Visit note: kitchen studio chain, new tap for their own range

They want a one-hole, pull-down kitchen mixer that also starts and stops without being touched, for cooks with dough or raw meat on their hands. It must also give filtered drinking water through its own control, because their customers won't have a second tap beside the sink. Matt black, 20,000 a year.

**Where it goes.** The hole is 35 to 39 mm, in a worktop 3 to 40 mm thick. The splashback stands 50 mm behind the hole's centre, and wall cupboards start 450 mm above the worktop. The cupboard floor is 540 mm below the worktop's surface. The stop valves are G1/2, and there is no mains socket under the sink.

**What it must do**
- Leave at least 160 mm under the outlet, and pour at least 200 mm in front of the hole's centre.
- Swing through at least 90 degrees.
- Let the head pull out at least 250 mm and go home by itself.
- Change between a soft stream and a shower with the hand that holds the head, at 15 N or less.
- React to a hand 50 mm away.
- Give at least 6 litres a minute at 3 bar. Supply is 1.5 to 5 bar, with hot water up to 75 C.
- Hold 25 bar ahead of the closed valves, as a proof test.
- Be fit for drinking water.

**What it must stand.** 100 N pressed down on the end of the spout; 30 N sideways there at the end of its swing; 50 N at the end of the mixing handle.

**Mass.** No more than 3 kg without hoses and cupboard units, since many will stand on thin steel sinks.

**Service.** A plumber must be able to change any hose without lifting the tap off the worktop.

**Our side.** We are a brassware maker. Our toolroom builds no unscrewing moulds, and final assembly is by hand.

The designer's answer:

**What has to pass through one hole**

The hole decides most of this tap, so I start there. Hot and cold come up. Touchless control needs an electric valve, and a bought latching valve in its box measures about 80 x 45 x 70 mm, which no slim column will hold. It goes in the cupboard, so mixed water has to go down again. Filtered water needs a branch down to its filter, and the pull-out hose comes up. That makes four fixed tails, one moving hose and a sensor lead.

The largest sensible thread for a 35 mm hole is M34 x 1.5. Bored to 30 mm, it takes four 9 mm braided tails in an arc beside a 16 mm guide tube for the hose. Tail and guide then miss each other by less than 0.1 mm, so the bore is full. This settles the filtered water too. A separate drinking channel to the outlet would need another tube, so filtered water joins the pull-out hose behind the electric valve. The price is that about 75 ml standing in the hose (8 mm bore, 1.5 m) must run off first. Whether the chain accepts that is still to be asked.

The shank reaches 62 mm below the worktop's surface. Gasket, washer and nut take 12 mm, which leaves 50 mm for the worktop. The foot is 52 mm across and covers a 39 mm hole.

**Body and valves**

The body is a column with two arms. The right arm holds a 35 mm ceramic mixer cartridge, the left a G1/2 quarter-turn headwork for the filter. Without cored rooms, this shape holds some 415 cm3 of brass, or about 3.5 kg before its bores are cut, which is too much for a 3 kg tap. At 20,000 a year a permanent die pays, so I cast it in CC754S by gravity round sand cores. There is a room below and a room above the valve block, which runs from 52 to 103 mm above the worktop. Passages of 5 and 5.5 mm are drilled straight, from the block's underside or through the arm mouths. The lower room's wall is 3.5 mm and the neck's is 3 mm. Outside the cartridge nut's thread and the headwork's recess 2.75 mm is left.

Left solid, the block and the ring round the headwork would bring the tap to about 3.2 kg, so both are hollowed where no water runs. The upper room's floor drops to 91 mm, beside a step that covers the hot passage. From below, the core reaches 10 mm up round the block and 32 mm up behind the hose's way. Round the headwork's thread a groove is turned, 13 mm deep. Together that is 28 cm3 of brass, or 0.24 kg. At least 2.4 mm stays between these hollows and the water. The 3 mm left round the headwork's thread would see 2.5 x 10.5 / 3 = 9 MPa at 25 bar.

The splashback fixes how the lever moves. If the pin turned backwards, its 90 mm would hit the wall. Mine stands upright for hot and turns forward for cold, and tilts 25 degrees outward for flow. At full cold flow the drum's outer end swings back to 38 mm behind the hole's centre.

Lever drum and filter knob are die-cast zinc. The lever's pin is headed and turned from C260 brass. At 50 N its 6.5 mm pilot sees up to 50 x 68 / 27 = 126 MPa. An 11 mm foot shares the bending with it, and the M5 thread below only draws them down. The knob sits on a 20-tooth spline, so its tab can be set within 9 degrees of upright wherever the headwork tightens.

**Spout and swivel**

The spout is C260 tube, 30 x 1.5 mm, bent 168 degrees on a 115 mm radius. A 90 mm radius would pour only 189 mm in front of the hole. The tube stays dry, since the hose carries the water. It is silver-soldered to a turned spigot, which runs in two acetal bearings in the neck.

100 N on the tip, 228 mm from the neck's axis, makes 23 N m. The tube sees 25 MPa, and the bearings take 1,140 N each, or 5 to 6.5 MPa. The spigot's weakest section is at the slot for its keeper screw: 14 N m on about 185 mm3, or 75 MPa. An O-ring gives the swivel its friction.

The sensor lead must not wind up, so a lug in the neck stops the spout 55 degrees each way. It is small: 30 N at the tip puts 700 N on 11 mm2, or 64 MPa.

**Keeping hose and lead apart**

The sensor sits behind a window on the front of the arch, facing forward and up, where pots under the outlet don't trigger it. Its lead shares the tube with a sliding hose, which would wear through it. I run the lead in a 5 mm brass conduit along the outer wall, then round to a groove outside the spigot's acetal liner. At least 18 mm of bore stays free beside the conduit. Lower down, the lead has its own hole in the block and passes outside the hose guide.

Every opening on the hose's way passes its 12.5 mm plug. The dock is tightest, at 12.9 mm. A finished hose can therefore be threaded from above and changed.

**Sending the head home**

A magnet in the dock would hold the head but not draw 300 mm of hose back. A 600 g weight on the hose is to do both, with 5.9 N. Pulled right out, it meets the end of the hose guide. At rest its lower end hangs 473 mm below the worktop, leaving 67 mm above the cupboard floor for the loop. Head and hose end form one cone, which finds its way into a bell-mouthed sleeve, and a pointed key turns the rocker to the front.

**Two sprays under one thumb**

A turning collar would need a second hand, so I use a rocker. It slides a brass spool 1.7 mm between two seats. One way feeds the aerator, the other a ring of 18 jets. Wetted mouldings are acetal and seals EPDM, for 75 C water. Shell and rocker are ABS and stay dry. Without unscrewing moulds, the threads of shell, waterway and spray face are cut after moulding.

**Making and buying**

Shank, spigot, spool and nuts are turned brass. The hose guide is turned from acetal, since brass would add 0.09 kg. Washers are stamped and gaskets die-cut. The other plastic pieces are injection moulded with draft, and side openings have slides. Body, handles and spout are powder coated, with threads and seats masked. Bought: cartridge, headwork, hoses, aerator, O-rings, electric valve, filter, weight and a box of four AA cells, as there is no socket.

**Order of assembly**

1. Screw the shank into the coated body, then the tails through it, then the hose guide.
2. Fit cartridge, nut and headwork; leak test; fit the handles.
3. Solder conduit and spigot into the spout, then coat it. Pot the sensor in its window, draw the lead through and bed the window in silicone. Snap in liner and docking sleeve.
4. Fit the bearings, lower the spout and turn in the keeper screw.
5. Build the head, screw on its hose, thread the hose down and dock the head.
6. On site: gaskets, washer, nut, hoses, weight and cupboard units.

**Check against the brief**

- Hole and worktop: met; 34 mm shank, worktops to 50 mm. On a 3 mm sink the nut has a long run, about 37 turns.
- Splashback: met above the worktop, 12 mm clear at the worst lever position. Missed below it: my layout sets the cupboard units 105 mm and the hose's loop 55 mm behind the hole. With this wall the units must hang to the side, and the hoses' ways round the moving weight have to be worked out afresh. The model doesn't have this yet.
- Height: met, 392 mm.
- Cupboard depth, G1/2 valves, no socket: met.
- Under the outlet: met, 183 mm at its lowest edge. Reach: met, 238 mm.
- Swing: met, 110 degrees.
- Pull-out: met, 300 mm, if the weight is clamped 300 mm below the guide. Return of the head: to be tested.
- Rocker force: to be tested. I estimate 9 N with greased rings, and up to 15 N if the head ever sees a full 3 bar. The supply reaches 5 bar, so the head's pressure has to be worked out and, if need be, the spool better balanced. Dry rings would exceed the limit, so the grease must prove lasting.
- Hand at 50 mm: to be tested.
- Flow: to be tested. The aerator regulates to 7 litres a minute, which is 6 m/s in a 5 mm passage. The pressure lost on the whole way must be added up first; if 3 bar falls short, the passages need widening, and wider tails would need a new layout, as the shank's bore is full.
- Supply range, 75 C and 25 bar proof: to be tested.
- Drinking water: to be tested, above all the casting alloy's lead release.
- 100 N on the spout: met for the tap itself, with 75 MPa in the spigot against about 140 MPa for CW617N softened by soldering; how far a thin steel sink gives under it is to be tested, and a backing plate isn't in the model yet. 30 N at the stop: met for the lug, with 64 MPa against about 120 MPa for the cast brass; the twist at the spigot's slot is still to be worked out, repeated slamming to be tested.
- 50 N on the handle: met for the pin, if its C260 is cold-drawn to yield at about 275 MPa; the zinc drum still needs its sum. The bought cartridge's own stops see 4.5 N m and are to be tested. A 100 N knock would bring the pin and the zinc round its seat close to yield, by estimate.
- Mass: not shown yet. I calculate about 2.93 kg, of which the body is about 1.6 kg. The 0.07 kg in hand is only 8 cm3 of brass, so the first castings are to be weighed, and the cores enlarged if they are over. The 600 g hose weight hangs on the tap besides; if the buyer counts it, 3.53 kg is a miss, so I have to ask.
- Hoses changeable in place: met by the sizes. A fixed tail needs the pull-out hose and its guide out first.
- Matt black, no unscrewing moulds, hand assembly: met.

The swivel is not sealed, so splashes can run into the dry neck and on into the cupboard. The upper bush needs a seal, which the model lacks.

design.py (build123d, millimetres) builds the pieces and their assembly, and ends with product, the parts list, where each made piece names the folder of its shop programs. Its other words: bodies: what moves as one, the first standing still; joins: how the copies of a body hold; joints: a tree, each at 0 in the pose drawn; holds_by: the pair that keeps a setting, or hand, or load; stops: copies that meet at the end of a range; loops: pins that close a linkage; couples: gears, screws, belts and cables; cables: drawn only; order: each copy with the way it comes from, and how far; show: about six seconds of the product at work; stands: false if it is held, hung or bolted down; mounted: what a wall, door or bench holds; comes_out: pulls right out; along: threaded on before the wire is fixed; in_place: wound, tied or threaded where it sits; yearly: how many are made in a year; spec: the ratings, loads, sizes and flows of such a product; turn: leaves its place by turning. Part 1 of 2:

FILE: design.py
"""Touchless pull-down kitchen mixer with a filtered-water valve.
The tap is laid out with the worktop's face at z = 0 and its spout toward -y; TAP sets it over the cupboard's floor."""
from math import cos, radians, sin

from build123d import *


# Body: a round column with a straight back, and two arms
FOOT_D, NECK_D, NECK_Z = 52, 31, 176
COLUMN = [FOOT_D] * 7 + [51.5, 50, 47.5, 44, 40.3, 36.6, 33.6, 31.8, 31.1, NECK_D]  # diameters at even steps from foot to neck
COLUMN_ROWS = [(k * NECK_Z / (len(COLUMN) - 1), d) for k, d in enumerate(COLUMN)]
NECK_Y = (FOOT_D - NECK_D) / 2
ARM_D, ARM_Z, ARM_END, BLEND, SEAM, EDGE = 43.5, 83.5, 64.5, 9, 0.8, 0.4
WALL, BLOCK_Z0, BLOCK_Z1, NECK_CORE, TOOL_ROOM = 3.5, 52, 103, 23, 1.3  # cored rooms under and over the valve block
ROOM_Z, STEP_ANGLE, STEP_AT, TRENCH_Z, TRENCH_W, POCKET_Y, POCKET_Z = 91, -26, 12.5, 62, 4, 15, 84  # hollows that lighten the block, clear of its waterways
BOSS_D, BOSS_DEPTH = 27, 13  # a groove leaves this boss round the headwork's thread
HOSE_WAY_D, FUNNEL_D, LEAD_WAY_D, LEAD_WAY_R = 13.5, 24, 4.5, 4.5  # hose and sensor lead each have a hole through the block

# Fixing, for a 35 to 39 mm hole in a worktop of 3 to 40 mm
SHANK_D, SHANK_PITCH, SHANK_BORE, SHANK_IN, SHANK_OUT, SHANK_NOSE, SHANK_MOUTH = 34, 1.5, 30, 14, 62, 2.5, 0.5  # M34 x 1.5
SEAL_D, SEAL_BORE, SEAL_T, SEAL_RECESS, WORKTOP = 47, 38, 2, 1.6, 25  # the worktop squeezes the gasket into its recess by 20%
WASHER_D, WASHER_BORE, WASHER_T, NUT_AF, NUT_H = 50, 34.5, 2, 41, 8

# Through the shank: the pull-out hose in its guide, and four flexible tails in an arc round it
GUIDE_D, GUIDE_BORE, GUIDE_R, GUIDE_ANGLE, GUIDE_IN, GUIDE_NOSE, GUIDE_END = 16, 13, 6.8, 135, 13, 3, -115  # M16 x 1; its end stops the weight
TAIL_D, TAIL_R, TAIL_STEP, BUNDLE_R, SLEEVE_D, SLEEVE_L = 9, 12, 59, 10.4, 11.5, 16
TAIL_THREAD, TAIL_IN, TAIL_BORE, SOCKET_D, SOCKET_DEPTH = 8, 10, 5, 8.2, 3.5  # M8 x 1 tap tail, sealed by an O-ring in a plain socket
TAILS = {name: GUIDE_ANGLE - 180 + (1.5 - k) * TAIL_STEP for k, name in enumerate(("mixed", "hot", "cold", "filter"))}

# Waterways and valves
PORTS, LUGS, LUG_D = {"mixed": (5, 0), "hot": (-7, 8), "cold": (-7, -8)}, [(6, -12), (6, 12)], 3.5  # foot of the 35 mm cartridge, its lever toward -x at mid-mix
PASSAGE_D, PORT_RISE, FEED_D, FEED_Y, DRAIN_Z = 5.5, 2, 5, -1.5, 68
FLOOR_X, CARTRIDGE_D, CARTRIDGE_H, COLLAR_D, STEM, STEM_END = 24, 35, 30, 27, 9, 90
CARTRIDGE_BORE, RING_BORE, RING_H = CARTRIDGE_D + 0.4, COLLAR_D + 0.5, ARM_END - FLOOR_X - CARTRIDGE_H
RING_D, RING_PITCH, RING_DEPTH, DOME_R, DOME_H, DOME_AF = 38, 1.5, RING_H + 2, 17, 6, 30  # cartridge nut M38 x 1.5
G_HALF, G_PITCH, G_LENGTH, CHAMBER_D = 20.955, 1.814, 9, 19.15  # G1/2 to ISO 228 and its tap drill
SEAT_X, FLANGE_X, RECESS_D, SPINDLE_D, SPINDLE_END = 24, 46, 38, 8, 81  # headwork
SPLINE_D, SPLINE_ROOT, SPLINE_TEETH = 7.6, 6.8, 20  # the standard 7.6 mm, 20-tooth tap spline
TILT, MIX, QUARTER, SWIVEL = 25, 90, 90, 55

# Lever and knob: z = 0 is the rim, y points up
LEVER_L, KNOB_L, NOTCH = 43.5, 30, 10
PIN_D, PIN_AT, PIN_FOOT, PIN_TOP = 7.5, 23, 22.2, 90.5
FLARE_D, FLARE_RIM, FLARE_R = 11, 0.6, 1.5  # the pin's flared foot ends in a rim, and bears on a low flat pad of the drum
TAB_L, TAB_T, TAB_AT, TAB_TOP = 23, 5, 13.5, 40
PILOT_D, PILOT_L, PIN_THREAD, PIN_IN, PIN_NECK = 6.5, 4.5, 5, 13, 1.5  # foot and pilot take the bending, the M5 under them draws the foot down
DRUM_WALL, LEVER_BOSS, KNOB_BOSS, LEVER_SCREW, KNOB_SCREW, GRUB_L = 2.4, 12, 4, 17, 9, 8
LEVER_SOCKET, KNOB_SOCKET = STEM_END - ARM_END - SEAM - LEVER_BOSS, SPINDLE_END - ARM_END - SEAM - KNOB_BOSS

# Spout
TUBE_D, BEND_R, BEND_Z, BEND_ANGLE, TIP_L = 30, 115, 262, 168, 3
RIM_T, SPLIT, SPLIT_ANGLE, DOCK_RIM = 1.5, 1, 5, 0.8
SPOUT_Z = NECK_Z + RIM_T
WINDOW_L, WINDOW_W, WINDOW_ANGLE = 39, 12, 139
OPENING_L, OPENING_W = WINDOW_L + 0.3, WINDOW_W + 0.3
TUBE_WALL, NECK_BORE, JOURNAL_D, SPIGOT_BORE, BUSH_L, BORE_DEPTH, LAP = 1.5, 25, 22, 17, 10, 30, 12
STOP_H, STOP_Z, FOOT_TOP = 6, NECK_Z - BORE_DEPTH, -BORE_DEPTH - 1  # the spigot's half-round foot meets a lug in the neck
STOP_BORE, STOP_STOCK = SPIGOT_BORE + 0.6, 1  # the lug's face is milled in line with the bearing seat, clear of the liner
KEEPER_D, KEEPER_Z, SLOT_W, SLOT_Y = 3, NECK_Z - BORE_DEPTH / 2, 4, 3.2  # an M3 screw in a slot keeps the spout down
LINER_BORE, LINER_Y, LINER_ENDS, GROOVE_W, GROOVE_Y = 13, 0.6, (STOP_Z - STOP_H - SPOUT_Z - 1.5, LAP - 5), 5, -7  # the spigot's liner, grooved for the lead
CONDUIT_D, CONDUIT_WALL, CONDUIT_ANGLE, CONDUIT_END = 5, 0.3, WINDOW_ANGLE - 10, 8  # a brass tube that keeps the sensor's lead from the hose
CONDUIT_R = TUBE_D / 2 - TUBE_WALL - CONDUIT_D / 2 - 0.05  # from the spout's centre line, with a gap for the solder
CONDUIT_BENDS = [(0, CONDUIT_ANGLE - 18, BEND_R + CONDUIT_R), (-20, 42, 80), (129, 33, 80)]  # turn, angle, radius
LEDGE_W, LEDGE_DEPTH, WINDOW_WALL, WINDOW_DEPTH = 0.75, 2.3, 1.1, 7.5  # the window lies on a ledge milled in the tube
BOARD_L, BOARD_W, BOARD_T, BOARD_DEPTH, LEAD_X, LEAD_PITCH = 35, 8, 1, 4.3, 7.6, 1.27
EYE_X, EYE_D, EYE_BORE, EYE_L = 12.7, 7, 5, 2.5  # black collars round emitter and receiver, squeezed 20% against the window
DOCK_L, DOCK_D, DOCK_Z, DOCK_TAPER, DOCK_PLAY, DOCK_MOUTH = 24, 21, 3, 0.2, 0.15, 24.6  # one cone leads hose end and head home
CATCH_Z, CATCH_D, RAMP, KEY_W, KEY_R, KEY_Z = 13, 3, 18, 3, 11.4, 6

# Spray head: z = 0 is the shell's top, the rocker faces -y
HEAD_L, SHELL_L, HEAD_D, FACE_T = 98, 96.5, 31.2, 1.2
ROCKER_L, ROCKER_W, PIVOT_Z, ROCK = 53, 11, -54, 8.5
ROCKER_FACE = (-20, -16.6, -16)  # at its top, middle and bottom
PIVOT_Y, PIVOT_D, PIVOT_HOLE, FORK_D, FORK_GAP, ROCKER_BACK, ROCKER_WALL = -11.5, 2, 1.98, 5.5, 7.3, -11.4, 1.2
STROKE = -PIVOT_Y * sin(radians(ROCK))
STEM_D, SPOOL_D, STEP_Z = 9.6, 10.6, -48  # the bore steps down above the fork's openings, so the stem ring passes them untouched
SPOOL_BORE, SPOOL_TOP, STEM_RING_Z, SPOOL_RING_Z, RING_GLAND = 5, -40, -43, -62.5, 1.3
POPPET_D, POPPET_Z, POPPET_H, CROSS_D = 12.5, -77, 5.6, 4
SEAT_RING_D, SEAT_RING_BORE, SEAT_RING_T, LIP_R, LIP_T = 13, 7, 1.5, 4.9, 0.8  # a flat seal behind a lip on each side of the spool's head
SEAT_R, SEAT_W, SEAT_BITE = 5.4, 0.4, 0.25  # raised flat seats
STEM_R, SPOOL_R, WAIST_R = STEM_D / 2 - 0.1, SPOOL_D / 2 - 0.1, SEAT_RING_BORE / 2
UPPER_FACE, LOWER_FACE = POPPET_Z + POPPET_H / 2 + SEAT_RING_T, POPPET_Z - POPPET_H / 2 - SEAT_RING_T
UPPER_SEAT, LOWER_SEAT, SPOOL_END, SPOOL_DEPTH = UPPER_FACE - SEAT_BITE, LOWER_FACE + SEAT_BITE - STROKE, LOWER_FACE - LIP_T, SPOOL_TOP - POPPET_Z + 1.5
SPOOL_GROOVES = [(STEM_RING_Z + 1, 2, STEM_D / 2 - RING_GLAND), (PIVOT_Z + FORK_D / 2 + 0.1, FORK_D + 0.2, WAIST_R), (SPOOL_RING_Z + 1, 2, SPOOL_D / 2 - RING_GLAND),
                 (SPOOL_RING_Z - 2.2, SPOOL_RING_Z - 2.2 - UPPER_FACE - LIP_T, WAIST_R), (UPPER_FACE + 1.5, 2, LIP_R), (UPPER_FACE, SEAT_RING_T, WAIST_R),
                 (LOWER_FACE + SEAT_RING_T, SEAT_RING_T, WAIST_R), (LOWER_FACE + 0.5, 2, LIP_R)]  # top, width, root radius
CUP_R, CUP_BORE, CUP_TOP, CUP_Z, CUP_RING_Z = 8.8, 7.5, UPPER_SEAT + 2, -87.5, -84.7
SKIRT_R, GLAND_R, GLAND_Z, SHOULDER_Z, STALK_R = 11.1, 12.3, -84, -2, 7.2
FACE_THREAD, FACE_THREAD_TOP, FACE_RELIEF, SHELL_THREAD_L = 28, -91, 1.5, 8  # M28 x 1
AERATOR_D, AERATOR_THREAD_L, AERATOR_Z = 16.5, 5, -89  # hidden aerator M16.5 x 1
HOSE_THREAD, HOSE_THREAD_L, INLET_Z, INLET_SEAT = 15, 8, 11, 0  # pull-out hose M15 x 1
JETS, JET_D, JET_R, JET_L = 20, 1, 10.4, 2
PEG_D, PEG_R, PEG_DEPTH = 2.5, 11, 3  # holes for a pin spanner, in place of two jets

# In the cupboard
DECK = 540  # the worktop over the cupboard's floor
HOSE_D, PLUG_D, PLUG_NOSE, PLUG_L, PULL = 11, 12.5, 8, 12, 300  # the hose's plug passes dock, liner and guide
WEIGHT_D, WEIGHT_L = 45, 58
SOLENOID, BATTERY, FILTER = Pos(45, 105, -DECK), Pos(125, 105, -DECK), Pos(-45, 105, -DECK)
STOP_VALVES = {"hot": Pos(70, -10, -DECK), "cold": Pos(-70, -10, -DECK)}
BOX_H, BATTERY_H, FILTER_H, UNION_H, NIPPLE_H, NIPPLE_PITCH = 70, 64, 160, 36, 14, 24

TAP = Pos(0, 0, DECK) * Rot(0, 0, -90)
RIGHT = Plane((0, 0, ARM_Z), x_dir=(0, 1, 0), z_dir=(1, 0, 0)).location
LEFT = Plane((0, 0, ARM_Z), x_dir=(0, -1, 0), z_dir=(-1, 0, 0)).location
CARTRIDGE_SEAT = RIGHT * Pos(0, 0, FLOOR_X) * Rot(0, 0, -MIX / 2)  # mid-mix lies halfway between upright (hot) and forward (cold)
UP, DOWN = (Align.CENTER, Align.CENTER, Align.MIN), (Align.CENTER, Align.CENTER, Align.MAX)
CUT = Mode.SUBTRACT


def on_bend(angle):
    """A place on the spout's centre line: z runs toward the tip, y points out of the bend."""
    return Pos(0, NECK_Y - BEND_R, BEND_Z) * Rot(angle, 0, 0) * Pos(0, BEND_R, 0)


HEAD = on_bend(BEND_ANGLE) * Pos(0, 0, TIP_L + DOCK_RIM) * Rot(180, 0, 0)
WINDOW = on_bend(WINDOW_ANGLE) * Pos(0, TUBE_D / 2, 0) * Rot(-90, 0, 0)


def polar(r, angle, z=0):
    return Vector(r * cos(radians(angle)), r * sin(radians(angle)), z)


def dock_r(z):
    """The radius of the head's docking cone."""
    return DOCK_D / 2 - DOCK_TAPER * (z - DOCK_Z)


def turned(profile, at=Location(), mode=Mode.ADD):
    """Revolves (radius, z) points about z."""
    return revolve(at * Face(Wire.make_polygon([(r, 0, z) for r, z in profile])), Axis(at), mode=mode)


def drilled(start, way, d, depth):
    """Cuts a hole with a drill's point."""
    turned([(0, 0), (d / 2, 0), (d / 2, depth), (0, depth + 0.3 * d)], Plane(start, z_dir=way).location, CUT)


def column(rows, wall=0, ruled=False):
    """A loft through (height, diameter) circles that share the column's straight back, less a wall."""
    return Solid.make_loft([Wire.make_circle(d / 2 - wall, Plane((0, (FOOT_D - d) / 2, z), x_dir=(0, 1, 0), z_dir=(0, 0, 1))) for z, d in rows], ruled)


def aimed(start, end, d, before=0):
    """A hole from in front of one point to just past another."""
    way = (end - start).normalized()
    return start - way * before, way, d, (end - start).length + before + 1


def passages():
    """The body's plain drilled holes: start, direction, diameter, depth. Each slanted one lines up with the mouth of an arm."""
    holes, ports = [], {name: (CARTRIDGE_SEAT * Pos(*at)).position for name, at in PORTS.items()}
    for name, angle in TAILS.items():
        mouth, top = polar(TAIL_R, angle, BLOCK_Z0), polar(TAIL_R, angle, ports[name].Z + PORT_RISE if name in ports else DRAIN_Z)
        holes += [(mouth, (0, 0, 1), SOCKET_D, SOCKET_DEPTH), aimed(mouth, top, PASSAGE_D)]
        holes.append(aimed(ports[name], top, PASSAGE_D, 2) if name in ports else aimed(Vector(-FLANGE_X - 6, 0, ARM_Z), top, PASSAGE_D, -12))
    holes.append(aimed(Vector(-SEAT_X, FEED_Y, ARM_Z), polar(TAIL_R, TAILS["cold"], ARM_Z), FEED_D, 2))
    holes += [((CARTRIDGE_SEAT * Pos(*at)).position, (-1, 0, 0), LUG_D + 0.2, 3) for at in LUGS]
    return holes + [(polar(r, GUIDE_ANGLE, BLOCK_Z0), (0, 0, 1), d, BLOCK_Z1 - BLOCK_Z0 + 1) for r, d in ((GUIDE_R, HOSE_WAY_D), (-LEAD_WAY_R, LEAD_WAY_D))]


def tappings():
    """The 1 mm pitch threads in the block's underside: mouth, diameter, depth of the thread, depth of its tap drill."""
    return [(polar(TAIL_R, angle, BLOCK_Z0), TAIL_THREAD, TAIL_IN + 1.5, TAIL_IN + 3) for angle in TAILS.values()] + [(polar(GUIDE_R, GUIDE_ANGLE, BLOCK_Z0), GUIDE_D, GUIDE_IN - 2, GUIDE_IN)]


def body_outside(stock=0):
    with BuildPart() as outside:
        add(column(COLUMN_ROWS))
        with Locations(RIGHT):
            Cylinder(ARM_D / 2, 2 * (ARM_END + stock))
        fillet(outside.edges(Select.NEW), BLEND)
    return outside.part


def body_core():
    """The cast hollow, from foot to neck."""
    with BuildPart() as core:
        r = FOOT_D / 2 - WALL
        turned([(0, 0), (SHANK_BORE / 2, 0), (SHANK_BORE / 2, SHANK_IN + 3), (r, SHANK_IN + 6), (r, TRENCH_Z), (r - TRENCH_W, TRENCH_Z), (r - TRENCH_W, BLOCK_Z0), (0, BLOCK_Z0)])
        with BuildSketch(Plane.XY.offset(BLOCK_Z0 - 1)):  # a pocket behind the hose's way
            Circle(r - 0.5)
            with Locations((0, POCKET_Y)):
                Rectangle(FOOT_D, FOOT_D, align=(Align.CENTER, Align.MAX), mode=CUT)
        extrude(amount=POCKET_Z - BLOCK_Z0 + 1)
        for mouth, d, *_ in tappings():  # room for the countersinks and the hose guide, however the core lies
            with Locations((mouth.X, mouth.Y, SHANK_IN - 1)):
                Cylinder(d / 2 + TOOL_ROOM, 8, align=UP)
        link = HOSE_WAY_D / 2 - 1
        turned([(0, BLOCK_Z0), (link, BLOCK_Z0), (link, ROOM_Z - 7), (FUNNEL_D / 2, ROOM_Z), (0, ROOM_Z)], Pos(polar(GUIDE_R, GUIDE_ANGLE)))
        add(column([(ROOM_Z, COLUMN[8] - 1), COLUMN_ROWS[12], (NECK_Z - BORE_DEPTH - 3, NECK_D), (NECK_Z, NECK_D)], (NECK_D - NECK_CORE) / 2, ruled=True))
        with Locations(Pos(polar(GUIDE_R, GUIDE_ANGLE)) * Rot(0, 0, STEP_ANGLE) * Pos(STEP_AT, 0, ROOM_Z - 1)):  # a step in the upper room's floor covers the hot passage
            Box(FOOT_D, 2 * FOOT_D, BLOCK_Z1 - ROOM_Z + 1, align=(Align.MIN, Align.CENTER, Align.MIN), mode=CUT)
        with BuildSketch(Plane((0, NECK_Y, STOP_Z - STOP_H))):  # the swivel's stop
            x, y = NECK_D * cos(radians(SWIVEL)), NECK_D * sin(radians(SWIVEL))
            Polygon((0, 0), (x, y), (-x, y), align=None)
            Circle(STOP_BORE / 2 - STOP_STOCK, mode=CUT)
        extrude(amount=STOP_H + 1, mode=CUT)
    return core.part


def make_body():
    with BuildPart() as body:
        add(body_outside())
        chamfer([e for e in body.edges() if abs(e.center().X) > ARM_END - 0.1 or e.center().Z > NECK_Z - 0.1], EDGE)
        add(body_core(), mode=CUT)
        Cylinder(SHANK_D / 2, SHANK_IN - SHANK_NOSE, align=UP, mode=CUT)
        Cylinder((SHANK_D - SHANK_PITCH) / 2, SHANK_IN, align=UP, mode=CUT)
        Cylinder(SEAL_D / 2 + 0.5, SEAL_RECESS, align=UP, mode=CUT)
        with Locations((0, NECK_Y, NECK_Z)):
            Cylinder(NECK_BORE / 2, BORE_DEPTH, align=DOWN, mode=CUT)
            Cylinder(STOP_BORE / 2, BORE_DEPTH + STOP_H + 1, align=DOWN, mode=CUT)
        with Locations(RIGHT * Pos(0, 0, ARM_END)):
            Cylinder(CARTRIDGE_BORE / 2, ARM_END - FLOOR_X, align=DOWN, mode=CUT)
            Cylinder((RING_D - RING_PITCH) / 2, RING_DEPTH + 2 * RING_PITCH, align=DOWN, mode=CUT)
            Cylinder(RING_D / 2, RING_DEPTH, align=DOWN, mode=CUT)
        with Locations(LEFT * Pos(0, 0, ARM_END)):
            Cylinder(RECESS_D / 2, ARM_END - FLANGE_X, align=DOWN, mode=CUT)
            Cylinder(G_HALF / 2, ARM_END - FLANGE_X + G_LENGTH, align=DOWN, mode=CUT)
            Cylinder(CHAMBER_D / 2, ARM_END - SEAT_X, align=DOWN, mode=CUT)
        add(LEFT * Pos(0, 0, FLANGE_X - BOSS_DEPTH) * ring(RECESS_D - 0.5, BOSS_D, BOSS_DEPTH + 1), mode=CUT)
        for hole in passages():
            drilled(*hole)
        for mouth, d, thread_depth, depth in tappings():
            turned([(0, 0), (d / 2 + 0.5, 0), (d / 2, 0.5), (d / 2, thread_depth), (0, thread_depth)], Pos(mouth), CUT)
            drilled(mouth, (0, 0, 1), d - 1, depth)
        drilled((0, FOOT_D / 2 + 1, KEEPER_Z), (0, -1, 0), KEEPER_D, 7)
    return body.part


def ring(outer, inner, height):
    with BuildPart() as part:
        with BuildSketch():
            Circle(outer / 2)
            Circle(inner / 2, mode=CUT)
        extrude(amount=height)
    return part.part


def shank_profile():
    """From the nose, which seats in the body, down the thread."""
    r = SHANK_D / 2
    return [(r - 1, SHANK_IN), (r - 1, SHANK_IN - SHANK_NOSE - 0.5), (r, SHANK_IN - SHANK_NOSE - 1.5), (r, 1 - SHANK_OUT), (r - 1, -SHANK_OUT)]


def make_shank():
    with BuildPart() as shank:
        turned([(SHANK_BORE / 2, SHANK_IN), *shank_profile(), (SHANK_BORE / 2 + SHANK_MOUTH, -SHANK_OUT), (SHANK_BORE / 2, SHANK_MOUTH - SHANK_OUT)])
    return shank.part


def make_gasket():
    return ring(SEAL_D, SEAL_BORE, SEAL_T)


def make_clamp_washer():
    return ring(WASHER_D, WASHER_BORE, WASHER_T)


def make_mounting_nut():
    with BuildPart() as nut:
        with BuildSketch():
            RegularPolygon(NUT_AF / 2, 6, major_radius=False)
            Circle(SHANK_D / 2, mode=CUT)
        extrude(amount=NUT_H)
    return nut.part


def guide_profile():
    """From the nose, which seats in the block (z = 0), down to the end that stops the weight."""
    r, length = GUIDE_D / 2, BLOCK_Z0 + GUIDE_IN - GUIDE_END
    return [(r - 0.6, 0), (r - 0.6, -GUIDE_NOSE), (r, -GUIDE_NOSE - 0.6), (r, -length)]


def make_hose_guide():
    with BuildPart() as guide:
        profile, bore = guide_profile(), GUIDE_BORE / 2
        end = profile[-1][1]
        turned([(bore, -1.5), (bore + 0.5, 0), *profile, (bore + 0.5, end), (bore, end + 1.5)])
    return guide.part

def make_cartridge_nut():
    """z = 0 bears on the cartridge; the dome closes the gap under the tilted lever."""
    with BuildPart() as nut:
        with Locations((0, 0, RING_H)):
            Sphere(DOME_R)
        Cylinder(RING_D / 2, RING_H + DOME_H, align=UP, mode=Mode.INTERSECT)
        add(ring(RING_D, COLLAR_D, RING_H))
        chamfer(nut.edges().filter_by(GeomType.CIRCLE).group_by(Edge.radius)[-1], 1)
        Hole(RING_BORE / 2)
        with Locations((0, 0, RING_H)), GridLocations(DOME_AF + 10, 0, 2, 1):  # spanner flats
            Box(10, RING_D, DOME_H, align=UP, mode=CUT)
    return nut.part


def drum_room(length, boss_z, boss_r, pad_r):
    """The cored inside of lever and knob, round a boss with a pad for its set screw."""
    r, top = ARM_D / 2 - DRUM_WALL, length - DRUM_WALL
    with BuildPart() as room:
        extrude(Face(Wire.make_circle(r + 0.3)), top, taper=1.2)
        with BuildSketch(Plane.XY.offset(boss_z)):
            Circle(boss_r)
            with Locations((0, -pad_r / 2)):
                Rectangle(6, pad_r)
        extrude(amount=length - boss_z, taper=-1.2, mode=CUT)
        fillet(room.edges().group_by(Axis.Z)[-1], 0.8)
    return room.part

def lever_casting():
    """z = 0 is the rim, y points up the pin."""
    with BuildPart() as lever:
        Cylinder(ARM_D / 2, LEVER_L, align=UP)
        fillet(lever.edges().sort_by(Axis.Z)[-1], 1)
        with Locations(Pos(0, 0, PIN_AT) * Rot(-90, 0, 0)):
            Cylinder(FLARE_D / 2, PIN_FOOT, align=UP)
        fillet(lever.edges(Select.NEW), 0.3)
        add(drum_room(LEVER_L, LEVER_BOSS, 8, STEM / 2 + GRUB_L), mode=CUT)
        with BuildSketch(Plane.XY.offset(PIN_AT - 5)):  # web for the pin's socket
            with Locations((0, ARM_D / 2 - 3.5)):
                RectangleRounded(PILOT_D + 3.5, 4, 1)
            with Locations((0, ARM_D / 2 - 10)):
                Rectangle(PIN_THREAD + 2, 12)
        extrude(amount=LEVER_L - PIN_AT + 3.5, taper=-1)
        with Locations((0, 0, LEVER_BOSS)):
            Box(STEM + 0.1, STEM + 0.1, LEVER_SOCKET, align=UP, mode=CUT)
            Cone(3.9, 3.3, LEVER_L - DRUM_WALL - LEVER_BOSS, align=UP, mode=CUT)
        with BuildSketch(Plane.YZ):  # the lower rim is cut back to clear the arm when tilted
            Polygon((0, 0), (-ARM_D, 2 * NOTCH), (-ARM_D, 0), align=None)
        extrude(amount=ARM_D, both=True, mode=CUT)
    return lever.part


def make_lever():
    with BuildPart() as lever:
        add(lever_casting())
        for d, depth in ((PILOT_D, PILOT_L + 0.5), (PIN_THREAD, PIN_IN + 1.2), (PIN_THREAD - 0.8, PIN_IN + 2.5)):
            drilled((0, PIN_FOOT, PIN_AT), (0, -1, 0), d, depth)
        drilled((0, -ARM_D / 2 - 1, LEVER_SCREW), (0, 1, 0), 4.5, 6)
        drilled((0, -STEM / 2 - GRUB_L - 1, LEVER_SCREW), (0, 1, 0), 4, GRUB_L + 2)
    return lever.part


def make_lever_pin():
    with BuildPart() as pin:
        Cylinder(PIN_D / 2, PIN_TOP - PIN_FOOT, align=UP)
        chamfer(pin.edges().sort_by(Axis.Z)[-1], 0.5)
        Cylinder(FLARE_D / 2, FLARE_RIM, align=UP)
        fillet(pin.edges(Select.NEW), FLARE_R)
        r, pilot, neck = PIN_THREAD / 2, PILOT_D / 2 - 0.01, -PILOT_L - PIN_NECK
        turned([(0, 0), (pilot, 0), (pilot, -PILOT_L), (r - 0.55, -PILOT_L), (r - 0.55, neck), (r, neck), (r, 0.6 - PIN_IN), (r - 0.6, -PIN_IN), (0, -PIN_IN)])
    return pin.part


def spline_section(play=0):
    with BuildSketch() as section:
        Polygon(*[polar((SPLINE_D, SPLINE_ROOT)[k % 2] / 2 + play, k * 180 / SPLINE_TEETH) for k in range(2 * SPLINE_TEETH)], align=None)
    return section.sketch


def knob_casting():
    with BuildPart() as tab:
        with Locations((0, TAB_TOP / 2, TAB_AT)):
            Box(TAB_T, TAB_TOP, TAB_L)
        fillet(tab.edges(), 1.4)
    with BuildPart() as knob:
        Cylinder(ARM_D / 2, KNOB_L, align=UP)
        fillet(knob.edges().sort_by(Axis.Z)[-1], 1)
        add(tab.part)
        fillet(knob.edges(Select.NEW), 1)
        add(drum_room(KNOB_L, KNOB_BOSS, 6.5, SPLINE_D / 2 + GRUB_L), mode=CUT)
        extrude(Pos(0, 0, KNOB_BOSS) * spline_section(0.08), KNOB_SOCKET, mode=CUT)
        with Locations((0, 0, KNOB_BOSS)):
            Cone(3, 2.4, KNOB_L - DRUM_WALL - KNOB_BOSS, align=UP, mode=CUT)
    return knob.part


def make_knob():
    with BuildPart() as knob:
        add(knob_casting())
        drilled((0, -ARM_D / 2 - 1, KNOB_SCREW), (0, 1, 0), 4.5, 6)
        drilled((0, -SPLINE_D / 2 - GRUB_L - 1, KNOB_SCREW), (0, 1, 0), 4, GRUB_L + 2)
    return knob.part


def make_spout():
    with BuildPart() as spout:
        with BuildLine():
            Line((0, NECK_Y, SPOUT_Z), on_bend(0).position)
            ThreePointArc(*(on_bend(a).position for a in (0, 90, BEND_ANGLE)))
            Line(on_bend(BEND_ANGLE).position, (HEAD * Pos(0, 0, DOCK_RIM)).position)
        with BuildSketch(Plane((0, NECK_Y, SPOUT_Z))):
            Circle(TUBE_D / 2)
            Circle(TUBE_D / 2 - TUBE_WALL, mode=CUT)
        sweep()
        for inset, depth in ((0, LEDGE_DEPTH), (LEDGE_W, WINDOW_DEPTH)):
            with BuildSketch(Plane(WINDOW).offset(-depth)):
                SlotOverall(OPENING_L - 2 * inset, OPENING_W - 2 * inset, rotation=90)
            extrude(amount=depth + 1, mode=CUT)
        with Locations(HEAD * Pos(0, 10, CATCH_Z) * Rot(-90, 0, 0)):  # for the docking sleeve's catch
            Cylinder(CATCH_D / 2 + 0.1, 8, align=UP, mode=CUT)
    return spout.part


def conduit_places(steps):
    """From the window along the outer wall of the bend, then round the side wall to the liner's groove: z runs along the conduit, y into its bend."""
    places = [on_bend(CONDUIT_ANGLE) * Pos(0, CONDUIT_R) * Rot(180, 0, 0)]
    for turn, angle, r in CONDUIT_BENDS:
        centre = places[-1] * Rot(0, 0, turn) * Pos(0, r)
        places += [centre * Rot(-angle * (k + 1) / steps, 0, 0) * Pos(0, -r) for k in range(steps)]
    return places + [places[-1] * Pos(0, 0, CONDUIT_END)]


def make_lead_conduit():
    places = conduit_places(2)
    with BuildPart() as conduit:
        with BuildLine():
            for k in range(len(CONDUIT_BENDS)):
                ThreePointArc(*(at.position for at in places[2 * k:2 * k + 3]))
            Line(places[-2].position, places[-1].position)
        with BuildSketch(Plane(places[0])):
            Circle(CONDUIT_D / 2)
            Circle(CONDUIT_D / 2 - CONDUIT_WALL, mode=CUT)
        sweep()
    return conduit.part


def spigot_profile():
    """Up the foot and the journal, past its O-ring groove, over the collar (z = 0) and into the funnel."""
    r, collar, groove = JOURNAL_D / 2 - 0.05, TUBE_D / 2 - TUBE_WALL - 0.1, STOP_Z - SPOUT_Z + BUSH_L / 2
    return [(r - 0.3, STOP_Z - STOP_H - SPOUT_Z), (r - 0.3, FOOT_TOP), (r, FOOT_TOP + 1.2), (r, groove - 1), (r - 1.2, groove - 1), (r - 1.2, groove + 1), (r, groove + 1),
            (r, 0), (collar, 0), (collar, LAP), (collar - 1.5, LAP), (SPIGOT_BORE / 2, LAP - 6)]


def make_spigot():
    with BuildPart() as spigot:
        profile = spigot_profile()
        turned([(SPIGOT_BORE / 2, profile[0][1]), *profile])
        with Locations((0, SLOT_Y + JOURNAL_D / 2, KEEPER_Z - SPOUT_Z)):
            Box(TUBE_D, JOURNAL_D, SLOT_W, mode=CUT)
        with Locations((0, JOURNAL_D / 2, FOOT_TOP)):
            Box(TUBE_D, JOURNAL_D, 2 * STOP_H, align=DOWN, mode=CUT)
    return spigot.part


def liner_bore():
    low, high = LINER_ENDS
    r = LINER_BORE / 2
    with BuildPart() as bore:
        turned([(0, low), (r + 0.6, low), (r + 0.2, low + 1.2), (r, (low + high) / 2), (r + 0.2, high - 1.2), (r + 0.6, high), (0, high)], Pos(0, LINER_Y))
    return bore.part


def make_spigot_liner():
    """The hose slides in its bore; the flat lead lies in the groove outside, away from the keeper's slot and the stop."""
    (low, high), r, barb = LINER_ENDS, SPIGOT_BORE / 2 - 0.1, KEEPER_Z - SPOUT_Z - SLOT_W / 2 + 0.1
    with BuildPart() as liner:
        with Locations((0, 0, low)):
            Cylinder(r + 2, 1.4, align=UP)  # a half flange under the spigot's foot
            Box(TUBE_D, TUBE_D, 1.4, align=(Align.CENTER, Align.MIN, Align.MIN), mode=CUT)
            Cylinder(r, high - low, align=UP)
            with Locations((0, GROOVE_Y - 3)):
                Box(GROOVE_W, 6, high - low, align=UP, mode=CUT)
        with BuildSketch(Plane.XZ):  # a tongue whose barb snaps into the keeper's slot
            with Locations((0, barb + 6.5)):
                Rectangle(7, 15)
            with Locations((0, barb + 7.5)):
                Rectangle(5, 15, mode=CUT)
        extrude(amount=-r - 1, mode=CUT)
        with BuildSketch(Plane.YZ):
            Polygon((r - 0.5, barb), (r + 0.6, barb), (r + 0.6, barb + 0.8), (r - 0.5, barb + 4.5), align=None)
        extrude(amount=1.5, both=True)
        add(liner_bore(), mode=CUT)
    return liner.part


def make_swivel_bush():
    r, bore, rim = NECK_BORE / 2, JOURNAL_D / 2, NECK_D / 2 - 0.1
    with BuildPart() as bush:
        turned([(bore, RIM_T), (rim - 0.3, RIM_T), (rim, RIM_T - 0.3), (rim, 0.3), (rim - 0.3, 0), (r - 0.02, 0), (r - 0.12, -BUSH_L), (bore + 0.11, -BUSH_L)])
        with BuildSketch(Plane((r, 0, RIM_T))):
            Rectangle(r, SPLIT)
        extrude(amount=-RIM_T - BUSH_L, taper=-0.6, mode=CUT)
    return bush.part


def key_notch():
    """A vee in the dock's mouth that turns the head's key to the front."""
    half = KEY_W / 2 + 0.15
    with BuildPart() as notch:
        with BuildSketch(Plane.XZ):
            Polygon((-half - 5, 0), (half + 5, 0), (half, KEY_Z - 1.5), (half, KEY_Z + 0.5), (-half, KEY_Z + 0.5), (-half, KEY_Z - 1.5), align=None)
        extrude(amount=TUBE_D)
        Cone(KEY_R + 0.3, KEY_R + 0.2, KEY_Z + 0.5, align=UP, mode=Mode.INTERSECT)
    return notch.part


def make_docking_sleeve():
    """A bell-mouthed funnel; its throat holds the hose on the head's axis."""
    r, throat = TUBE_D / 2 - TUBE_WALL - 0.15, dock_r(DOCK_L) + DOCK_PLAY
    with BuildPart() as sleeve:
        turned([(0, 5), (r, 5), (r - 0.8, CATCH_Z + 3), (0, CATCH_Z + 3)])
        with BuildSketch():  # three ribs steady it in the tube
            Rectangle(TUBE_D, 1.5)
            Rectangle(1.5, TUBE_D / 2, align=(Align.CENTER, Align.MAX))
        extrude(amount=DOCK_L, mode=Mode.INTERSECT)
        turned([(0, 0), (r + 1, 0), (r + 1, DOCK_RIM), (r, DOCK_RIM), (r, 5), (r - 0.7, KEY_Z + 1.5), (dock_r(10) + 2, 10), (throat + 1.6, DOCK_L + 1), (0, DOCK_L + 1)])
        with BuildSketch(Plane.XZ):  # a tongue with a ramped catch
            with Locations((0, (CATCH_Z + 6) / 2)):
                Rectangle(7.4, CATCH_Z)
            with Locations((0, (CATCH_Z + 4) / 2)):
                Rectangle(5.4, CATCH_Z, mode=CUT)
        extrude(amount=-TUBE_D, mode=CUT)
        with Locations(Pos(0, 0, CATCH_Z) * Rot(-90, 0, 0)):
            Cylinder(CATCH_D / 2, r + 2, align=UP)
        split(bisect_by=Plane((0, r + 0.65, CATCH_Z), z_dir=(0, cos(radians(RAMP)), sin(radians(RAMP)))), keep=Keep.BOTTOM)
        turned([(0, 0), (DOCK_MOUTH / 2, 0), (dock_r(1) + 0.35, 1), (dock_r(DOCK_Z) + DOCK_PLAY, DOCK_Z), (throat, DOCK_L), (throat + 0.6, DOCK_L + 1), (0, DOCK_L + 1)], mode=CUT)
        add(key_notch(), mode=CUT)
    return sleeve.part


def window_room():
    """Under the pane, the room for the board's parts; behind a step at each end, the room for board and resin."""
    with BuildPart() as room:
        for length, width, top, bottom in ((2 * EYE_X + EYE_D + 1, BOARD_W + 0.3, LEDGE_DEPTH, BOARD_DEPTH), (BOARD_L + 0.4, BOARD_W + 0.4, BOARD_DEPTH, WINDOW_DEPTH)):
            with BuildSketch(Plane.XY.offset(-bottom)):
                SlotOverall(length, width, rotation=90)
            extrude(amount=bottom - top, taper=0.6)
    return room.part


def make_sensor_window():
    """A flush pane with a rim for the spout's ledge, over a cup that takes the resin."""
    centre = (0, 0, -BEND_R - TUBE_D / 2)
    with BuildPart() as window:
        with BuildSketch(Plane.XY.offset(-LEDGE_DEPTH)):
            SlotOverall(WINDOW_L, WINDOW_W, rotation=90)
        extrude(amount=LEDGE_DEPTH + 1, taper=0.6)
        revolve(Pos(centre) * Pos(0, BEND_R) * Face(Wire.make_circle(TUBE_D / 2)), Axis(centre, (1, 0, 0)), 180, mode=Mode.INTERSECT)
        with BuildSketch(Plane.XY.offset(-WINDOW_DEPTH)):
            SlotOverall(BOARD_L + 0.3 + 2 * WINDOW_WALL, BOARD_W + 0.3 + 2 * WINDOW_WALL, rotation=90)
        extrude(amount=WINDOW_DEPTH - LEDGE_DEPTH, taper=-0.6)
        add(window_room(), mode=CUT)
        with Locations((0, BOARD_L / 2, -BOARD_DEPTH - BOARD_T)):  # the lead leaves by a notch that faces the conduit
            Box(CONDUIT_D - 2 * CONDUIT_WALL, 4 * WINDOW_WALL, WINDOW_DEPTH, align=DOWN, mode=CUT)
    return window.part


def make_light_collar():
    return ring(EYE_D, EYE_BORE, EYE_L)


def make_potting():
    """The resin over the board's back and the lead that lies along it."""
    with BuildPart() as resin:
        add(window_room())
        split(bisect_by=Plane.XY.offset(-BOARD_DEPTH - BOARD_T), keep=Keep.BOTTOM)
    return resin.part


def make_sensor_board():
    with BuildPart() as board:
        with BuildSketch():
            SlotOverall(BOARD_L, BOARD_W)
        extrude(amount=BOARD_T)
    return board.part


def make_head_shell():
    r, thread, thread_end = TUBE_D / 2, FACE_THREAD / 2, SHELL_THREAD_L - SHELL_L
    with BuildPart() as shell:
        turned([(DOCK_D / 2 + 0.2, 0), (r - 0.3, 0), (r, -0.3), (HEAD_D / 2, 0.3 - SHELL_L), (HEAD_D / 2 - 0.3, -SHELL_L),
                (thread, -SHELL_L), (thread, thread_end), (thread - 0.57, thread_end), (12.65, SHOULDER_Z), (DOCK_D / 2 + 0.2, SHOULDER_Z)])
        with BuildSketch(Plane.XZ.offset(10)):
            with Locations((0, PIVOT_Z)):
                SlotOverall(ROCKER_L + 1.8, ROCKER_W + 0.8, rotation=90)
        extrude(amount=10, taper=-1, mode=CUT)
        with Locations((0, -KEY_R / 2 - 0.2, 0)):  # for the waterway's key
            Box(KEY_W + 0.2, KEY_R, -SHOULDER_Z, align=DOWN, mode=CUT)
    return shell.part


def make_waterway():
    """Docking cone, shoulder, stalk and skirt outside; stepped spool bore and hose socket inside."""
    nose, stem, bore, hose, thread_end = dock_r(INLET_Z), STEM_D / 2, SPOOL_D / 2, HOSE_THREAD / 2, INLET_Z - HOSE_THREAD_L
    with BuildPart() as waterway:
        turned([(hose, INLET_Z), (nose - 0.3, INLET_Z), (dock_r(INLET_Z - 1), INLET_Z - 1), (DOCK_D / 2, DOCK_Z), (DOCK_D / 2, DOCK_Z - 1), (nose, 0.5), (nose, SHOULDER_Z), (12.5, SHOULDER_Z), (12.5, SHOULDER_Z - 1.6),
                (STALK_R, SHOULDER_Z - 2), (STALK_R, CUP_TOP + 5.8), (SKIRT_R, CUP_TOP + 1.2), (SKIRT_R, GLAND_Z + 1.5), (SKIRT_R + 2, GLAND_Z + 1.5), (SKIRT_R + 2, GLAND_Z),
                (SKIRT_R, GLAND_Z), (SKIRT_R, GLAND_Z - 2.4), (CUP_R + 1.1, GLAND_Z - 2.4), (CUP_R + 0.95, CUP_TOP), (bore + 0.5, CUP_TOP + 4.3), (bore, CUP_TOP + 5.3), (bore, STEP_Z), (stem, STEP_Z + 2),
                (stem, SPOOL_TOP + 1), (stem - 0.25, SPOOL_TOP + 1), (5, INLET_SEAT), (hose - 0.61, INLET_SEAT), (hose - 0.58, thread_end), (hose, thread_end)])
        with BuildSketch(Plane.XZ.offset(nose - 0.5)):  # a pointed key for shell and dock
            Polygon((-KEY_W / 2, SHOULDER_Z), (KEY_W / 2, SHOULDER_Z), (KEY_W / 2, KEY_Z - 1), (0.5, KEY_Z), (-0.5, KEY_Z), (-KEY_W / 2, KEY_Z - 1), align=None)
        extrude(amount=KEY_R - nose + 0.5)
        with Locations((0, 0, CUP_TOP)), PolarLocations(STALK_R, 4, 45):  # ribs that hold the seat cup down
            Box(1.6, 1.2, 3.8, align=UP)
        with Locations((0, 0, PIVOT_Z - 0.5)), GridLocations(FORK_GAP + 7, 0, 2, 1):  # openings for the rocker's fork
            Box(8, 20, 9, mode=CUT)
        with BuildSketch(Plane.YZ):  # the rocker's pin snaps past two fingers onto a post
            with Locations((PIVOT_Y, PIVOT_Z)):
                Polygon((-1.5, -2.4), (0, -3.3), (5.5, -3.3), (5.5, 3.3), (0, 3.3), (-1.5, 2.4), align=None)
                Polygon((-1.5, -1.1), (-1, -0.7), (0, -0.7), (0, 0.7), (-1, 0.7), (-1.5, 1.1), align=None, mode=CUT)
                Circle(PIVOT_D / 2 + 0.1, mode=CUT)
            with Locations((PIVOT_Y + 2.3, PIVOT_Z)), GridLocations(0, 2, 1, 2):
                Rectangle(3.8, 0.8, mode=CUT)
        extrude(amount=FORK_GAP / 2 - 0.5, both=True)
    return waterway.part


def make_spool():
    """Water comes down its bore and leaves between the two seals of its head."""
    with BuildPart() as spool:
        turned([(0, SPOOL_TOP), (STEM_R - 0.4, SPOOL_TOP), (STEM_R, SPOOL_TOP - 0.8), (STEM_R, STEP_Z), (SPOOL_R, STEP_Z - 1.5), (SPOOL_R, SPOOL_END), (0, SPOOL_END)])
        with Locations((0, 0, POPPET_Z)):
            Cylinder(POPPET_D / 2, POPPET_H)
        for top, width, root in SPOOL_GROOVES:
            add(Pos(0, 0, top - width) * ring(POPPET_D + 1, 2 * root, width), mode=CUT)
        drilled((0, 0, SPOOL_TOP), (0, 0, -1), SPOOL_BORE, SPOOL_DEPTH)
        with Locations(Pos(0, 0, POPPET_Z) * Rot(0, 90, 0)):
            Cylinder(CROSS_D / 2, 20, mode=CUT)
    return spool.part


def make_seat_cup():
    """It carries the upper seat, past which the water runs down its outside to the jets. Its mouth slips over an O-ring on the spray face."""
    mouth, crest = CUP_Z + 0.1, SEAT_R + SEAT_W
    with BuildPart() as cup:
        turned([(SEAT_R, UPPER_SEAT), (SEAT_R, CUP_TOP), (CUP_R - 0.9, CUP_TOP), (CUP_R - 0.15, CUP_TOP - 0.8), (CUP_R, mouth), (CUP_BORE + 0.45, mouth),
                (CUP_BORE + 0.07, mouth + 0.8), (CUP_BORE - 0.06, UPPER_SEAT + 0.7), (crest + 0.7, UPPER_SEAT + 0.7), (crest, UPPER_SEAT)])
    return cup.part

def make_spray_face():
    """The lower seat stands over the aerator, on a spigot for the seat cup; the jets stand round it."""
    r, thread, aerator, root = HEAD_D / 2, FACE_THREAD / 2, AERATOR_D / 2, CUP_BORE - 1.15
    rim, floor, thread_end = FACE_T - HEAD_L, JET_L - HEAD_L, AERATOR_THREAD_L - HEAD_L
    with BuildPart() as face:
        turned([(aerator, -HEAD_L), (r - 0.4, -HEAD_L), (r, 0.4 - HEAD_L), (r, rim), (thread - 0.7, rim), (thread - 0.7, rim + FACE_RELIEF), (thread, rim + FACE_RELIEF),
                (thread, FACE_THREAD_TOP), (thread - 0.7, FACE_THREAD_TOP + 0.7), (thread - 0.8, GLAND_Z), (GLAND_R, GLAND_Z), (GLAND_R, GLAND_Z - 2.1), (SKIRT_R + 0.25, GLAND_Z - 2.1),
                (JET_R + 0.8, floor), (JET_R - 0.8, floor), (CUP_R + 0.65, CUP_Z - 0.7), (CUP_R, CUP_Z), (CUP_BORE - 0.05, CUP_Z), (CUP_BORE - 0.05, CUP_RING_Z - 0.8), (root, CUP_RING_Z - 0.8),
                (root, LOWER_SEAT - 0.7), (SEAT_R + SEAT_W, LOWER_SEAT), (SEAT_R, LOWER_SEAT), (SEAT_R - 0.07, AERATOR_Z), (aerator - 0.56, AERATOR_Z), (aerator - 0.51, thread_end), (aerator, thread_end)])
        with Locations((0, 0, -HEAD_L)), PolarLocations(JET_R, JETS):
            Cone(JET_D / 2, JET_D / 2 + 0.1, JET_L, align=UP, mode=CUT)
        with Locations((0, 0, -HEAD_L)), PolarLocations(PEG_R, 2, 90):
            Cone(PEG_D / 2 + 1, PEG_D / 2 + 0.9, PEG_DEPTH + 1.2, align=UP)
            Cone(PEG_D / 2 + 0.05, PEG_D / 2, PEG_DEPTH, align=UP, mode=CUT)
    return face.part

def rocker_form(wall):
    """The rocker's outside, or with a wall its hollow; z = 0 at the pivot."""
    half, (top, middle, bottom) = ROCKER_L / 2, ROCKER_FACE
    with BuildPart() as form:
        with BuildSketch(Plane.XZ.offset(-ROCKER_BACK)):
            SlotOverall(ROCKER_L - 2 * wall, ROCKER_W - 2 * wall, rotation=90)
        extrude(amount=10, taper=1)
        with BuildSketch(Plane.YZ) as side:
            Polygon((top + 1.3 * wall, half + 1), (middle + 1.3 * wall, 0), (bottom + 1.3 * wall, -half - 1), (0, -half - 1), (0, half + 1), align=None)
            fillet(side.vertices().sort_by(Axis.Y)[2], 60)
        extrude(amount=ROCKER_W, both=True, mode=Mode.INTERSECT)
        fillet([e for e in form.edges() if e.bounding_box().max.Y < ROCKER_BACK - 1 and e.bounding_box().size.Z > 0.1], 0.5)
    return form.part


def fork_gap():
    with BuildPart() as gap:
        with BuildSketch(Plane.XZ.offset(-6)):
            Rectangle(FORK_GAP + 0.2, 20)
        extrude(amount=25, taper=0.8)
    return gap.part


def make_rocker():
    with BuildPart() as rocker:
        add(rocker_form(0))
        add(rocker_form(ROCKER_WALL), mode=CUT)
        with BuildSketch(Plane.YZ):  # fork
            Circle(FORK_D / 2)
            Polygon((0, -2), (0, 2), (-3.8, 2), (ROCKER_BACK, 4), (ROCKER_FACE[1] + 1, 4), (ROCKER_FACE[1] + 1, -4), (ROCKER_BACK, -4), (-3.8, -2), align=None)
        add(extrude(amount=ROCKER_W / 2 - 0.2, both=True, mode=Mode.PRIVATE) - fork_gap())
        with Locations(Pos(0, PIVOT_Y, 0) * Rot(0, 90, 0)):
            Cylinder(PIVOT_HOLE / 2, 2 * ROCKER_W, mode=CUT)
    return rocker.part


# Bought parts
def make_o_ring(bore, cord):
    with BuildPart() as o_ring:
        Torus((bore + cord) / 2, cord / 2)
    return o_ring.part


def make_grub_screw():
    with BuildPart() as screw:
        turned([(0, 0), (2, 0), (2, 0.5 - GRUB_L), (1.55, -GRUB_L), (0, -GRUB_L)])
        with BuildSketch():
            RegularPolygon(1, 6, major_radius=False)
        extrude(amount=-3, mode=CUT)
    return screw.part


def make_retaining_screw():
    with BuildPart() as screw:
        turned([(0, -6), (1.15, -6), (KEEPER_D / 2, -5.65), (KEEPER_D / 2, 0), (2.85, 0), (2.85, 0.25), (2.6, 0.65), (1.25, 1.65), (0, 1.65)])
        with BuildSketch(Plane.XY.offset(0.6)):
            RegularPolygon(1, 6, major_radius=False)
        extrude(amount=2, mode=CUT)
    return screw.part


def make_pivot_pin():
    with BuildPart() as pin:
        Cylinder(PIVOT_D / 2, ROCKER_W)
        chamfer(pin.edges().filter_by(GeomType.CIRCLE), 0.2)
    return pin.part


def make_cartridge_case():
    with BuildPart() as case:
        turned([(0, 0), (CARTRIDGE_D / 2, 0), (CARTRIDGE_D / 2, CARTRIDGE_H), (COLLAR_D / 2, CARTRIDGE_H), (COLLAR_D / 2, CARTRIDGE_H + 6), (11.05, CARTRIDGE_H + 6), (11.05, 20), (0, 20)])
        with Locations(*LUGS):
            Cylinder(LUG_D / 2, 2.5, align=DOWN)
        with Locations(*PORTS.values()):
            Cylinder(PASSAGE_D / 2, 8, align=UP, mode=CUT)
    return case.part


def make_cartridge_rotor():
    """z = 0 at the stem's pivot."""
    with BuildPart() as rotor:
        with Locations((0, 0, 4)):
            Cylinder(11, ARM_END - FLOOR_X - 16, align=DOWN)
        Box(STEM + 0.1, 16, 16, mode=CUT)
        Cylinder(1.55, 30, rotation=(0, 90, 0), mode=CUT)
    return rotor.part


def make_cartridge_stem():
    with BuildPart() as stem:
        with Locations((0, 0, -4)):
            Box(STEM, STEM, STEM_END - ARM_END + 4, align=UP)
        Cylinder(1.5, 20, rotation=(0, 90, 0))
    return stem.part


def make_headwork():
    """z = 0 is the flange; the foot seals on the seat, and water leaves by the side windows."""
    depth = FLANGE_X - SEAT_X
    with BuildPart() as headwork:
        turned([(5, -depth), (8, -depth), (8, 2 - G_LENGTH), (G_HALF / 2, 2 - G_LENGTH), (G_HALF / 2, 0), (12.5, 0), (12.5, 2), (4.05, 2), (4.05, 10 - depth), (5, 10 - depth)])
        with BuildSketch(Plane.XY.offset(2)):
            RegularPolygon(8.5, 6, major_radius=False)
            Circle(4.05, mode=CUT)
        extrude(amount=12)
        with Locations((0, 0, 6 - depth)):
            Box(5, 20, 5, mode=CUT)
    return headwork.part


def make_headwork_spindle():
    depth = FLANGE_X - SEAT_X
    with BuildPart() as spindle:
        turned([(0, 1 - depth), (4.95, 1 - depth), (4.95, 10 - depth), (SPINDLE_D / 2, 10 - depth), (SPINDLE_D / 2, 20), (0, 20)])
        extrude(Pos(0, 0, 20) * spline_section(), SPINDLE_END - FLANGE_X - 20)
        with Locations((0, 0, 4.5 - depth)):
            Box(20, 5, 8, mode=CUT)
    return spindle.part


def make_aerator():
    with BuildPart() as aerator:
        turned([(0, -HEAD_L), (AERATOR_D / 2, -HEAD_L), (AERATOR_D / 2, 4 - HEAD_L), (7.6, 4 - HEAD_L), (7.6, AERATOR_Z - 0.8), (6.5, AERATOR_Z - 0.8), (6.5, 3 - HEAD_L), (0, 3 - HEAD_L)])
        with Locations((0, 0, -HEAD_L)), HexLocations(1.5, 3, 3):
            Cylinder(1.2, 3, align=UP, mode=CUT)
    return aerator.part


def make_hose_end():
    """Its conical nut carries on the head's docking cone."""
    with BuildPart() as end:
        turned([(4, INLET_SEAT + 0.2), (5, INLET_SEAT + 0.2), (5, INLET_SEAT + 1.2), (6.8, INLET_SEAT + 1.2), (6.8, INLET_Z - 7), (HOSE_THREAD / 2, INLET_Z - 7), (HOSE_THREAD / 2, INLET_Z),
                (dock_r(INLET_Z) - 0.1, INLET_Z), (dock_r(DOCK_L - 2) - 0.1, DOCK_L - 2), (HOSE_D / 2, DOCK_L), (4, DOCK_L)])
    return end.part


def make_hose_plug():
    """z = 0 bears on the solenoid box's socket, whose clip stands in the groove."""
    r, nose = PLUG_D / 2, PLUG_NOSE / 2
    with BuildPart() as plug:
        turned([(2.5, -PLUG_L), (nose - 0.6, -PLUG_L), (nose, 2 - PLUG_L), (nose, -3), (nose - 0.6, -3), (nose - 0.6, -1), (nose, -1), (nose, 0), (r - 1, 0), (r, 1.5), (r, PLUG_L), (2.5, PLUG_L)])
    return plug.part


def make_tail_end():
    """The nipple of a flexible tail, with the sleeve that the hose's maker has crimped over its barbs; z = 0 bears on the body."""
    r, root, bore = TAIL_THREAD / 2, SOCKET_D / 2 - 0.8, TAIL_BORE / 2
    with BuildPart() as end:
        turned([(bore, TAIL_IN), (r - 0.6, TAIL_IN), (r, TAIL_IN - 0.6), (r, 2.5), (root, 2.5), (root, 1.1), (r, 1.1), (r, 0), (SLEEVE_D / 2, 0), (SLEEVE_D / 2, -SLEEVE_L), (bore, -SLEEVE_L)])
    return end.part


def make_hose_weight():
    with BuildPart() as weight:
        add(ring(WEIGHT_D, HOSE_D, WEIGHT_L))
        fillet(weight.edges().filter_by(GeomType.CIRCLE).group_by(Edge.radius)[-1], 6)
    return weight.part


def make_supply_union():
    with BuildPart() as union:
        with BuildSketch():
            RegularPolygon(12, 6, major_radius=False)
        extrude(amount=14)
        Cylinder(6.5, UNION_H, align=UP)
        Cylinder(G_HALF / 2, 10, align=UP, mode=CUT)
        Hole(3.2)
    return union.part


def make_solenoid_box():
    """Filtered water in, outlet, mixed water in."""
    with BuildPart() as box:
        Box(80, 45, BOX_H, align=UP)
        fillet(box.edges().filter_by(Axis.Z), 8)
        with Locations((0, 0, BOX_H)), GridLocations(NIPPLE_PITCH, 0, 3, 1):
            Cylinder(7, NIPPLE_H, align=UP)
        r = PLUG_NOSE / 2 + 0.05
        turned([(0, 0), (r, 0), (r, -1.1), (r - 0.5, -2), (r - 0.5, -2.9), (r, -2.9), (r, -PLUG_L - 1), (0, -PLUG_L - 1)], Pos(0, 0, BOX_H + NIPPLE_H), CUT)
    return box.part


def make_battery_box():
    with BuildPart() as box:
        Box(68, 24, BATTERY_H, align=UP)
        fillet(box.edges().filter_by(Axis.Z), 4)
    return box.part


def make_filter():
    with BuildPart() as cartridge:
        Cylinder(35, FILTER_H, align=UP)
        fillet(cartridge.edges().sort_by(Axis.Z)[-1], 8)
        with Locations((0, 0, FILTER_H)), GridLocations(NIPPLE_PITCH, 0, 2, 1):
            Cylinder(7, NIPPLE_H, align=UP)
    return cartridge.part


LEVER, KNOB = RIGHT * Pos(0, 0, ARM_END + SEAM), LEFT * Pos(0, 0, ARM_END + SEAM)
SPIGOT, GUIDE = Pos(0, NECK_Y, SPOUT_Z), Pos(polar(GUIDE_R, GUIDE_ANGLE))
WEIGHT = GUIDE * Pos(0, 0, GUIDE_END - PULL - WEIGHT_L)
BOARD = WINDOW * Pos(0, 0, -BOARD_DEPTH - BOARD_T) * Rot(0, 0, 90)
TAIL_ENDS = {name: Pos(polar(TAIL_R, angle, BLOCK_Z0)) for name, angle in TAILS.items()}
BOX_PORTS = [SOLENOID * Pos(k * NIPPLE_PITCH, 0, BOX_H + NIPPLE_H) for k in (-1, 0, 1)]
